# 96-place rack for 0.2 ml PCR tubes, with lid

**Who and why**
- Lab staff fill, cap, carry and freeze PCR tubes, singly or in strips of 8 or 12. They need a reusable rack that keeps tubes upright, in order and dust-free.

**Must fit**
- 8 × 12 wells at 9 mm pitch, for multichannel pipettes.
- Tube: 21 mm long with cap closed; 6.0 mm at the shoulder; 17° included cone over the last 11 mm. The cone must bear before the tip.
- Short-skirted plates: a free gap around the well field, 4 mm wide and 2.5 mm deep.
- Our workstation: foot outline 123 × 85 mm. Each short side has two lugs, 1.8 mm proud, 3.5 wide, 10 high, front edges at Y −36.5 and +31 (origin at centre, +Y rearward). From each front edge a toe, equally proud, runs 11.5 mm rearward, 1.6 high.

**Targets**
- Closed: at most 140 × 100 × 36 mm. Empty with lid: at most 70 g.
- At least 8 mm of each tube free for fingers.
- Tube in: at most 2 N. Out: at most 5 N, even after capping in the rack.
- Capping takes 30 N, stiff caps 70 N; the rack gives at most 1 mm.
- A 20 N pinch on the upper half of the sides leaves no set.
- Lid: lifts with at most 5 N, shows which wells are full, never touches caps, and doesn't tip when pressed 3 mm from a long edge.
- Closed racks stack five high, about 1 N each.
- Row and column marks; well A1 findable.

**Environment**
- −80 °C freezer, down to −90 °C at its coldest; autoclave at 121 °C for 20 minutes, empty and unstacked.
- Water, 70% ethanol, dilute bleach. Must drain when stood upright.

**Business**
- 100,000 a year; a cheap product.
- We are a labware firm with moulding, machining and a toolroom, and suppliers for sheet metal, extrusion, thermoforming, rubber, printing and bought hardware.

## Design

## What the tubes and the bench ask for

The outer well centres span 99 × 63 mm and the workstation fixes the foot at 123 × 85 mm. That leaves 12 mm outside the centres at the ends and 11 mm at the sides.

Three loads matter:
- 70 N down on one tube in the middle of the deck.
- 20 N inward on the upper half of the outer wall.
- Four full racks, about 4 N, on the lowest lid.

The autoclave run is empty and unstacked, so no part has to carry load while hot.

## Main choices

| Question | Options | Decision |
|---|---|---|
| How to hold a tube | Plain hole in a thin deck; closed pocket; open conical sleeve | Sleeve. A 1.5 mm deck alone guides too little of an 11 mm cone, and a closed pocket holds water. |
| How to stiffen the deck | Plain 1.5 mm plate; solid 10 mm block; sleeves joined by ribs | Ribs. The plate sinks far too much and the block breaks the mass limit. |
| Outer shape | One box with a full-width deck; separate deck inside a rim | Separate deck. A full-width deck closes the gap that plate skirts need. |
| Lid | Integral hinge; loose lid over the rim | Loose lid. A hinge in one moulding makes lid and base the same colour, and would have to flex at −80 °C, where polypropylene is brittle. |
| What stops the lid | Its edge on the lugs; ribs on the rim | Ribs. The rear lugs reach only Y = 34.5 mm, so a finger near the long edge would rock the lid. |

Linear plate theory gives the plain deck, 72 mm wide, a sink of 0.0153 × 70 × 72² / 435 ≈ 13 mm. The 435 N·mm is its bending stiffness at a modulus of 1,300 MPa, before any holes. A solid block with 96 wells has about 62 cm³ left, or 56 g, before rim and lid.

## A seat that grips by its cone

Each well has the tube's own 17° cone, 6.2 mm at the mouth and 10 mm deep. A 0.5 mm radius opens the mouth to about 7.1 mm, so the narrow tip finds it easily. The tube's 6.0 mm shoulder settles 0.7 mm below the deck. About 9.3 mm of tube then stands above, and the tip hangs 4.3 mm off the bench.

So shallow a cone locks itself. With friction of 0.2, the pull after capping is (0.2 cos 8.5° − sin 8.5°) / (0.2 cos 8.5° + sin 8.5°) = 0.145 of the press. That is 4.3 N after 30 N and 10 N after 70 N. A floor under the tip would prevent the wedging, but the cone must bear first. At 70 N that misses the limit, so the base's PP needs a lasting slip additive that brings friction below tan 8.5° = 0.15, where the cone no longer locks. It has to be tested after autoclaving and ethanol washes. Until then the user holds the base down.

## Ribs that leave room for tool steel

Sleeves are 0.75 mm thick. Just under the deck they are 7.25 mm across, so 1.75 mm separates neighbours. A 1.05 mm rib passing between them would leave steel slivers of 0.35 mm. I run the ribs from sleeve to sleeve instead, along every row and column: 8.5 mm deep, 1.05 mm thick at the deck and 0.75 mm at the lower edge.

The skirt stands close outside the outer wells, so it takes the press straight to the bench. Under the deck the long-side sleeves merge with it, while the end sleeves miss it by 0.6 mm. There the ribs widen, to 5.3 mm at the sides and 3.3 mm at the ends, and fill the narrow gaps. The price is some thick junctions that may show sink marks.

## Rim, channel and lugs

The deck is 109.5 × 72 mm at the top, and its skirt flares by 7°. The channel between skirt and rim is 5.1 to 5.4 mm wide at the top and about 3 mm at the foot. It has no floor, so it drains on a grid.

Webs tie the rim to the skirt: ten on each long side, 9 mm high and in line with ribs, and one in the middle of each end, 12 mm high. They brace the rim and are the only way for melt to reach it. The rim tapers from 1.5 mm at the foot to 1.2 mm at the top.

On a flat bench a closed foot would hold water under the base. Eleven slots, 4 mm wide and 1.5 mm high, therefore cross it through the rim and skirt of both long sides. They lie between the side webs and just beyond the outermost, so every part of the channel has its own way out and the webs stay whole. A pinch at the top bends the rim over the 7 mm above the webs, well clear of the slots. Spread over 23 mm of rim, it gives 20 × 7 / (23 × 1.34² / 6) ≈ 20 MPa.

The lugs set the height of the base. They are 10 mm high, the lid's edge needs 0.5 mm above them, and I want 5.5 mm of overlap: 16 mm in all. The lugs run down to the foot, so the tool needs no slide.

## A lid that stands on four points

The lid's walls pass outside the rim with 0.29 to 0.34 mm of play a side. They overlap it by 5.5 mm all round, which keeps falling dust off the tubes. A rib near each inside corner stands on the rim and bears out to Y = ±42 mm. A finger 3 mm in from the long edge therefore presses inside the supports.

The ceiling is 30.5 mm above the bench and the caps reach 25.3 mm, which leaves 5.2 mm.

A rack on top stands close to the lid's walls, so its weight goes through the ribs into the rim and misses the tubes. Four racks give 4 N / (4 × 0.8 × 0.6 mm²) ≈ 2 MPa at the ribs.

On a plain top, stacked racks could slide. Four bosses, 3 mm across and 2 mm high, stand in the skirt corners of the rack above with about 0.5 mm of play. They are solid and may show faint sink marks in the ceiling. The closed rack becomes 32 + 2 = 34 mm high.

The gate's pip stands 0.2 mm proud of the flat top and clears the stub of the rack above by 0.4 mm. A dimple around it would hold a drop.

## Material and process

| Piece | Material | Process | What it asks of the shape |
|---|---|---|---|
| Base | Blue polypropylene (PP) with slip additive | Injection moulding, sprue from below into the middle of the deck, stub drilled back | Hollow underside, draft of 0.5° or more, thin ribs |
| Lid | Clarified PP | Injection moulding in a three-plate tool, pin gate in the top | 1° draft on the walls, even 1.5 mm wall, low gate mark |

PP stands the steam, ethanol and bleach at a low price. Polystyrene and ABS soften near 100 °C. A polycarbonate lid would be clearer, but over a 100 °C rise the PP base would outgrow it by about 123 × 0.00005 × 100 = 0.6 mm, which is all the play there is.

At 35 s a shot, 100,000 bases take about 970 hours, so one cavity is enough. The sprue under the base keeps the deck free of a gate mark; its drilled stub ends 0.6 mm above the bench. No parts are bought, only granulate, colour and slip additive.

## From press to bag

1. Mould both pieces, drill back the base's sprue stub and let the pieces cool flat.
2. Gauge samples after a day, and try tubes and strips in corner and centre wells.
3. Stand the base deck up, lower the lid until its ribs meet the rim, check that it lifts freely, and bag.

## Check against the brief

| Target | Verdict |
|---|---|
| 96 wells, 9 mm pitch, cone bears first | Met as drawn; gauge the pitch after shrinkage |
| Gap for plate skirts, 4 × 2.5 mm | Met: at least 4.7 mm wide at 3 mm deep; full skirts don't fit. Try with plates. |
| Workstation outline and lugs | Met as drawn; docking to be tested |
| 140 × 100 × 36 mm closed | Met: 126.6 × 88.5 × 34 mm, lugs and bosses included |
| 70 g | Met: 62 g |
| 8 mm of tube free | Met: 9.3 mm |
| Tube in, 2 N | To be tested; about 1 N expected |
| Tube out, 5 N after capping | To be tested at 30 N: 4.3 N holds only at a friction of 0.2, and more friction breaks the limit. **Missed** after a 70 N cap (10 N). The pulls of a strip's tubes add up: eight drawn out at once take 8 × 4.3 ≈ 34 N, **missed** too unless the slip additive stops the wedging. |
| Gives at most 1 mm at 70 N | To be tested; estimate 0.4 mm |
| 20 N pinch | To be tested; estimate 20 MPa at the long sides, against a yield of about 30. The short sides, with one web each, must be worked out before release. |
| Lid lifts with 5 N | Met when lifted level (0.26 N, its weight); tilted, to be tested |
| Contents visible | Met, though clarified PP is slightly milky |
| Lid clears caps | Met with the lid seated: 5.2 mm. **Missed** with a lid put on tilted, which can touch them. Question to the buyer: must it clear them then too? That would take guides taller than the caps, which the model doesn't have |
| Lid doesn't tip | Met at the long edges: 3 mm in is about Y = 41 mm, and the ribs bear out to 42 mm |
| Stack of five | Met: about 2 MPa at the lowest lid's ribs, where PP yields at about 30, and four bosses on each lid keep the next rack from sliding |
| Marks, A1 | Met with 20 sunk ticks whose two lines meet at A1; no letters, so users count |
| −90 °C, 121 °C | To be tested; cold PP can crack if dropped |
| Wash and drain | PP stands the ethanol and bleach. Draining is met on a grid, through wells and channel, and on a flat bench, through the foot's slots: 22 openings in the rim of about 5.7 mm² each, 125 mm² in all, with no sill. A film can stay on the bench and has to dry. The lid's top has no hollow. |
| Cheap | Not costed; two mouldings, no fasteners. Material, machine time and tools have to be priced before release. |

The lid has no latch. A closed rack must be carried level, by the base.

The slip additive is still open and holds up the release. Trials have to find a grade and dose that keep friction below 0.15. The model that follows doesn't have it, and its pulls are worked with 0.2.

design.py (build123d, millimetres) builds the pieces and their assembly, and ends with product, the parts list, where each made piece names the folder of its shop programs. Its other words: bodies: what moves as one, the first standing still; joints: a tree, each at 0 in the pose drawn; after: joints that move first; loose: taken away before the rest moves; stops: copies that meet at the end of a range; order: each copy with the way it comes from, and how far; show: about six seconds of the product at work; carries: the load of its use; yearly: how many are made in a year; spec: the ratings, loads, sizes and flows of such a product; turn: leaves its place by turning.

FILE: design.py
"""Rack for 96 PCR tubes of 0.2 ml, with a lift-off lid: two polypropylene mouldings."""
from math import acos, asin, cos, degrees, radians, tan

from build123d import *


DRAFT, LEAST_DRAFT, EDGE = 1, 0.5, 0.3

# Rim, at its foot
LENGTH, WIDTH, HEIGHT, RIM_WALL = 123, 85, 16, 1.5
RIM_CORNER, RIM_FILLET = 1.5, 0.5

# Deck, level with the rim, on a flared skirt
DECK_LENGTH, DECK_WIDTH, DECK_CORNER, SKIRT_DRAFT = 109.5, 72, 2, 7
DECK_WALL, SKIRT_WALL = 1.5, 1.2
SPRUE, SPRUE_LIFT, DRILL_POINT = 3, 0.5, 118  # its stub under the deck is drilled back, clear of the bench

# Wells with the cone of the standard 0.2 ml PCR tube, on the microplate pitch
COLUMNS, ROWS, PITCH = 12, 8, 9
MOUTH, LEAD_IN = 6.2, 0.5
CONE, WELL_DEPTH, SLEEVE_WALL = 17, 10, 0.75  # sleeves that are open below and drain

# Index: a tick for each column and each row; the two lines of ticks meet at well A1
TICK_LENGTH, TICK_WIDTH, TICK_DEPTH, TICK_ASIDE = 3, 0.6, 0.25, 3.5

# Ribs under the deck run from sleeve to sleeve; passing between the sleeves they would leave slits
RIB_WALL, RIB_ROOT = 0.75, 1.05
SIDE_WEB, END_WEB = 5.3, 3.3  # wider roots at the skirt fill the gap to the sleeves where it is under 1
BLEND, ROOT = 0.3, 0.2  # in the upright corners and under the deck, drawn as chamfers

# Ties that join skirt and rim across the open channel, one at each end
TIE_WALL, TIE_EDGE, TIE_BLEND = 1.4, 0.5, 1
END_TIE_HEIGHT = 12
SIDE_TIES, SIDE_TIE_HEIGHT = 10, 9  # in line with the ribs
DRAIN_WIDTH, DRAIN_HEIGHT = 4, 1.5  # slots across the foot, on either side of each side tie

LUGS_Y = (-36.5, 31)
LUG_PROUD, LUG_WIDTH, LUG_HEIGHT = 1.8, 3.5, 10
LUG_CORE = 1.5  # cored from below
TOE_LENGTH, TOE_HEIGHT, TOE_CORNER = 11.5, 1.6, 1  # the rear toes end flush with the rear wall

# Lid, at its open edge
LID_LENGTH, LID_WIDTH, LID_HEIGHT, LID_WALL = 126.5, 88.5, 21.5, 1.5
LID_CORNER, LID_EDGE, LID_FILLET = 2, 1, 0.5
OVERLAP, STOPS_APART, STOP_REACH, STOP_WALL = 5.5, 119, 2, 0.8  # a rib by each corner stands on the rim
GATE, PIP = 1.3, 0.2  # the gate tears off this far above the top, clear of the next rack's stub
BOSS, BOSS_HEIGHT, BOSS_PLAY = 3, 2, 0.7  # one in each corner of the next rack's skirt

LEAN_AT, LEAN_TURN = (-9, 15.3, HEIGHT), 26.5
LEAN_TILT = degrees(asin(HEIGHT / (LID_WIDTH - LID_WALL)))
LIFT = 20

HANGING = (Align.CENTER, Align.CENTER, Align.MAX)
TIPS = Plane.XY.offset(HEIGHT - WELL_DEPTH)
RIB_DEPTH = WELL_DEPTH - DECK_WALL
WELL_END = MOUTH - 2 * WELL_DEPTH * tan(radians(CONE / 2))
GRID_X, GRID_Y = COLUMNS * PITCH / 2, ROWS * PITCH / 2


def skirt(z, wall=0):
    """Length, width and corner radius of the skirt at a height, outside or within a wall."""
    out = (HEIGHT - z) * tan(radians(SKIRT_DRAFT)) - wall
    return DECK_LENGTH + 2 * out, DECK_WIDTH + 2 * out, DECK_CORNER + out


def well(wall=0):
    """The bore of one well or, with a wall, the outside of its sleeve."""
    return Solid.make_cone(WELL_END / 2 + wall, MOUTH / 2 + wall, WELL_DEPTH, TIPS)


def pocket(x, y):
    """The hollow between sleeves and ribs in the middle of the grid, or at its edge, against the skirt."""
    size = PITCH - RIB_WALL
    in_x, in_y = (((web if at_edge else RIB_ROOT) - RIB_WALL) / 2 for web, at_edge in ((SIDE_WEB, y), (END_WEB, x)))
    with BuildPart() as hollow:
        with BuildSketch(TIPS):
            RectangleRounded(*skirt(TIPS.origin.Z, SKIRT_WALL))
        extrude(amount=RIB_DEPTH, taper=SKIRT_DRAFT)
        with Locations((x, y, TIPS.origin.Z + RIB_DEPTH / 2)):
            Wedge(size, RIB_DEPTH, size, in_x, in_y, size - in_x, size - in_y, rotation=(90, 0, 0), mode=Mode.INTERSECT)
        with Locations((x, y)), GridLocations(PITCH, PITCH, 2, 2):
            add(well(SLEEVE_WALL), mode=Mode.SUBTRACT)
        chamfer(hollow.edges().filter_by(Plane.XY, reverse=True), BLEND)
        chamfer(hollow.edges().group_by(Axis.Z)[-1], ROOT)
    return hollow.part


def base_room():
    """All that is hollow from below: the inside of the skirt, its pockets, the drains, and the cores of the lugs."""
    pockets = []
    for x in (-GRID_X, 0, GRID_X):
        for y in (-GRID_Y, 0, GRID_Y):
            pockets += GridLocations(PITCH, PITCH, 1 if x else COLUMNS - 1, 1 if y else ROWS - 1) * pocket(x, y)
    with BuildPart() as room:
        with BuildSketch():
            RectangleRounded(*skirt(0, SKIRT_WALL))
        extrude(amount=TIPS.origin.Z, taper=SKIRT_DRAFT)
        with BuildSketch():
            with GridLocations(PITCH, 0, SIDE_TIES + 1, 1):
                Rectangle(DRAIN_WIDTH, 2 * WIDTH)
        extrude(amount=DRAIN_HEIGHT, taper=SKIRT_DRAFT)
        with BuildSketch():
            with Locations([(0, y + LUG_WIDTH / 2) for y in LUGS_Y]), GridLocations(LENGTH + LUG_PROUD - RIM_WALL, 0, 2, 1):
                Circle(LUG_CORE / 2)
        extrude(amount=LUG_HEIGHT - RIM_WALL, taper=LEAST_DRAFT)
        add(pockets)
    return room.part


def base_body():
    """The base as it is formed from above, still solid under the deck."""
    with BuildPart() as body:
        # Rim and lugs
        with BuildSketch():
            RectangleRounded(LENGTH, WIDTH, RIM_CORNER)
        extrude(amount=HEIGHT, taper=LEAST_DRAFT)
        for length, height, corner in ((LUG_WIDTH, LUG_HEIGHT, EDGE), (TOE_LENGTH, TOE_HEIGHT, TOE_CORNER)):
            with BuildSketch():
                with Locations([(0, y + length / 2) for y in LUGS_Y]):
                    RectangleRounded(LENGTH + 2 * LUG_PROUD, length, corner)
            extrude(amount=height, taper=LEAST_DRAFT)
        with BuildSketch():
            RectangleRounded(LENGTH - 2 * RIM_WALL, WIDTH - 2 * RIM_WALL, RIM_FILLET)
        extrude(amount=HEIGHT, taper=-LEAST_DRAFT, mode=Mode.SUBTRACT)
        # Deck
        with BuildSketch():
            RectangleRounded(*skirt(0))
        extrude(amount=HEIGHT, taper=SKIRT_DRAFT)
        fillet(body.edges().group_by(Axis.Z)[-1], EDGE)
        # Ties, blended into rim and skirt
        for plane, count, height, span in ((Plane.XZ, SIDE_TIES, SIDE_TIE_HEIGHT, WIDTH), (Plane.YZ, 1, END_TIE_HEIGHT, LENGTH)):
            with BuildSketch(plane) as ties:
                with Locations((0, height / 2)), GridLocations(PITCH, 0, count, 1):
                    Trapezoid(TIE_WALL, height, 90 - LEAST_DRAFT)
                fillet(ties.vertices().group_by(Axis.Y)[-1], TIE_EDGE)
            extrude(amount=(span - RIM_WALL) / 2, both=True)
            fillet([edge for edge in body.edges(Select.NEW) if edge.center().Z > EDGE], TIE_BLEND)
        # Wells and index
        with GridLocations(PITCH, PITCH, COLUMNS, ROWS):
            add(well(), mode=Mode.SUBTRACT)
        deck = body.faces().group_by(Axis.Z)[-1].sort_by(SortBy.AREA)[-1]
        fillet(deck.inner_wires().edges(), LEAD_IN)
        with BuildSketch(Plane.XY.offset(HEIGHT)):
            for middle, counts in (((-TICK_ASIDE, GRID_Y - PITCH), (COLUMNS, 1)), ((PITCH - GRID_X, 0), (1, ROWS))):
                with Locations(middle), GridLocations(PITCH, PITCH, *counts):
                    SlotOverall(TICK_LENGTH, TICK_WIDTH, rotation=90)
        extrude(amount=-TICK_DEPTH, mode=Mode.SUBTRACT)
    return body.part


def sprue(z):
    """The sprue, from a height up to the middle of the deck."""
    length = HEIGHT - DECK_WALL - z
    return Solid.make_cone(SPRUE / 2 - length * tan(radians(DRAFT)), SPRUE / 2, length, Plane.XY.offset(z))


def make_base():
    point = Solid.make_cone(SPRUE / 2, 0, SPRUE / 2 / tan(radians(DRILL_POINT / 2)), Plane.XY.offset(SPRUE_LIFT))
    with BuildPart() as base:
        add(base_body())
        add(base_room(), mode=Mode.SUBTRACT)
        add(sprue(SPRUE_LIFT) - point)
    return base.part


def lid_room():
    """The inside of the lid."""
    with BuildPart() as room:
        with BuildSketch():
            Rectangle(LID_LENGTH - 2 * LID_WALL, LID_WIDTH - 2 * LID_WALL)
        extrude(amount=LID_HEIGHT - LID_WALL, taper=DRAFT)
        with BuildSketch(Plane.XY.offset(OVERLAP)):
            with GridLocations(STOPS_APART, LID_WIDTH - 2 * LID_WALL, 2, 2):
                SlotOverall(2 * STOP_REACH, STOP_WALL, rotation=90)
        extrude(amount=LID_HEIGHT - OVERLAP, taper=-LEAST_DRAFT, mode=Mode.SUBTRACT)
        fillet(room.edges().filter_by(Plane.XY, reverse=True) + room.edges().group_by(Axis.Z)[-1], LID_FILLET)
    return room.part


def make_lid():
    with BuildPart() as lid:
        with BuildSketch():
            RectangleRounded(LID_LENGTH, LID_WIDTH, LID_CORNER)
        extrude(amount=LID_HEIGHT, taper=DRAFT)
        fillet(lid.edges().group_by(Axis.Z)[-1], LID_EDGE)
        add(lid_room(), mode=Mode.SUBTRACT)
        # Bosses that catch the skirt of the next rack
        apart = skirt(0, SKIRT_WALL + BOSS_PLAY + BOSS / 2)[:2]
        with Locations((0, 0, LID_HEIGHT + BOSS_HEIGHT)), GridLocations(*apart, 2, 2):
            Cone(BOSS / 2, BOSS / 2 - EDGE, BOSS_HEIGHT, align=HANGING)
        # The gate's pip
        with Locations((0, 0, LID_HEIGHT + PIP)):
            Cone(GATE / 2 + PIP, GATE / 2, PIP, align=HANGING)
    return lid.part


LEANING = Pos(LEAN_AT) * Rot(Z=LEAN_TURN) * Rot(X=-LEAN_TILT) * Pos(Y=LID_WIDTH / 2 - LID_WALL)

# The hand lifts the lid, swings it level and square over the base, and lowers it to SEAT on the rim
half_tilt, half_turn = radians(LEAN_TILT / 2), radians(LEAN_TURN / 2)
SWING = 2 * degrees(acos(cos(half_tilt) * cos(half_turn)))
ABOUT = Vector(tan(half_tilt) / tan(half_turn), tan(half_tilt), -1).normalized()
way = Vector(0, 0, HEIGHT - OVERLAP) - LEANING.position
SEAT = way.dot(ABOUT) / ABOUT.Z
chord = way - Vector(0, 0, SEAT)
PIVOT = LEANING.position + (chord + ABOUT.cross(chord) / tan(radians(SWING / 2))) / 2
LID_GRIP = (LEANING * Pos(0, -LID_WIDTH / 2, LID_HEIGHT / 2)).position

if __name__ == "__main__":
    assembly = Compound(children=[
        Location() * make_base(),  # Base-1
        LEANING * make_lid(),  # Lid-1
    ])

product = {
    "name": "96-well 0.2 ml PCR tube rack with lid",
    "yearly": 100000,
    "pieces": {"Base": {"folder": "base", "material": "PP", "finish": "#0a72c8 plastic"},
               "Lid": {"folder": "lid", "material": "PP", "finish": "clear"}},  # clarified PP, which is slightly milky
    "bodies": {"base": ["Base-1"], "lid": ["Lid-1"]},
    # The lid has no hinge or guide: this joint is one path of the hand that carries it
    "joints": [{"name": "lid", "type": "turn-slide", "on": "base", "moves": "lid", "loose": True,
                "at": PIVOT, "axis": [0, 0, 1], "about": ABOUT,
                "range": {"slide": [SEAT, LIFT], "turn": [0, SWING]},
                "after": {"lid.slide": LIFT, "lid.turn": SWING}}],
    "stops": [{"joint": "lid.slide", "at": SEAT, "between": ["Lid-1", "Base-1"]}],
    "order": [{"put": ["Base-1"]}, {"put": ["Lid-1"], "from": [0, 0, 1], "travel": LIFT}],
    "show": [{"move": {"lid.slide": LIFT}, "seconds": 0.8},
             {"move": {"lid.turn": SWING}, "seconds": 1.2},
             {"move": {"lid.slide": SEAT}, "seconds": 1.2},
             {"move": {"lid.slide": LIFT}, "seconds": 1.2},
             {"move": {"lid.turn": 0}, "seconds": 1},
             {"move": {"lid.slide": 0}, "seconds": 0.6}],
    "carries": [{"on": ["Base-1"], "newtons": 30}],
    "spec": {
        "grams": 62,
        "mates": [["Base-1", "tube 0.2 hole"], ["Base-1", "pitch 9"]],
        "wetted": ["Base-1", "Lid-1"],  # by washing and spills; the samples stay in their tubes
        "meets": ["water", "ethanol", "bleach", "autoclave"],
        "range_c": [-90, 121],  # 121 for the 20 minutes of an autoclave run, with no load
        "loads": [{"on": "Base-1", "newtons": 70, "way": [0, 0, -1], "at": [PITCH / 2, 0, HEIGHT]}],  # a stiff cap
        "acts": [
            {"act": "plate lid off", "joint": "lid.slide", "from": SEAT, "to": LIFT, "grip": "Lid-1", "at": LID_GRIP,
             "hold": "Base-1", "by": ["weight"], "curve": [[SEAT, 0.26], [LIFT, 0.26]], "source": "worked"},
            {"act": "tube into hole", "mate": "tube 0.2", "hold": "Base-1", "by": ["cone seat"],
             "curve": [[0, 0], [11.5, 0], [11.7, 1]], "source": "estimated"},
            {"act": "snap cap close", "mate": "tube 0.2", "hold": "Base-1", "by": ["bead of the tube's own cap"],
             "curve": [[0, 0], [1.5, 20], [2, 5], [3, 30]], "source": "usual for PCR tubes"},
            {"act": "tube from hole", "mate": "tube 0.2", "hold": "Base-1", "by": ["cone seat"],
             "curve": [[0, 4.3], [0.3, 0.01], [16, 0.01]],
             "source": "worked: the standard cone wedged by 30 N on the cap, friction 0.2; 10 N after a stiff cap's 70 N"},
            {"act": "plate lid on", "joint": "lid.slide", "from": LIFT, "to": SEAT, "grip": "Lid-1", "at": LID_GRIP,
             "hold": "Base-1", "by": ["weight"], "curve": [[LIFT, -0.26], [SEAT, -0.26]], "source": "worked"},
            {"act": "lift", "mate": "bench", "grip": "Base-1", "at": [0, -WIDTH / 2, LUG_HEIGHT / 2], "by": ["weight"],
             "curve": [[0, 0.61], [40, 0.61]], "source": "worked"}]},
}
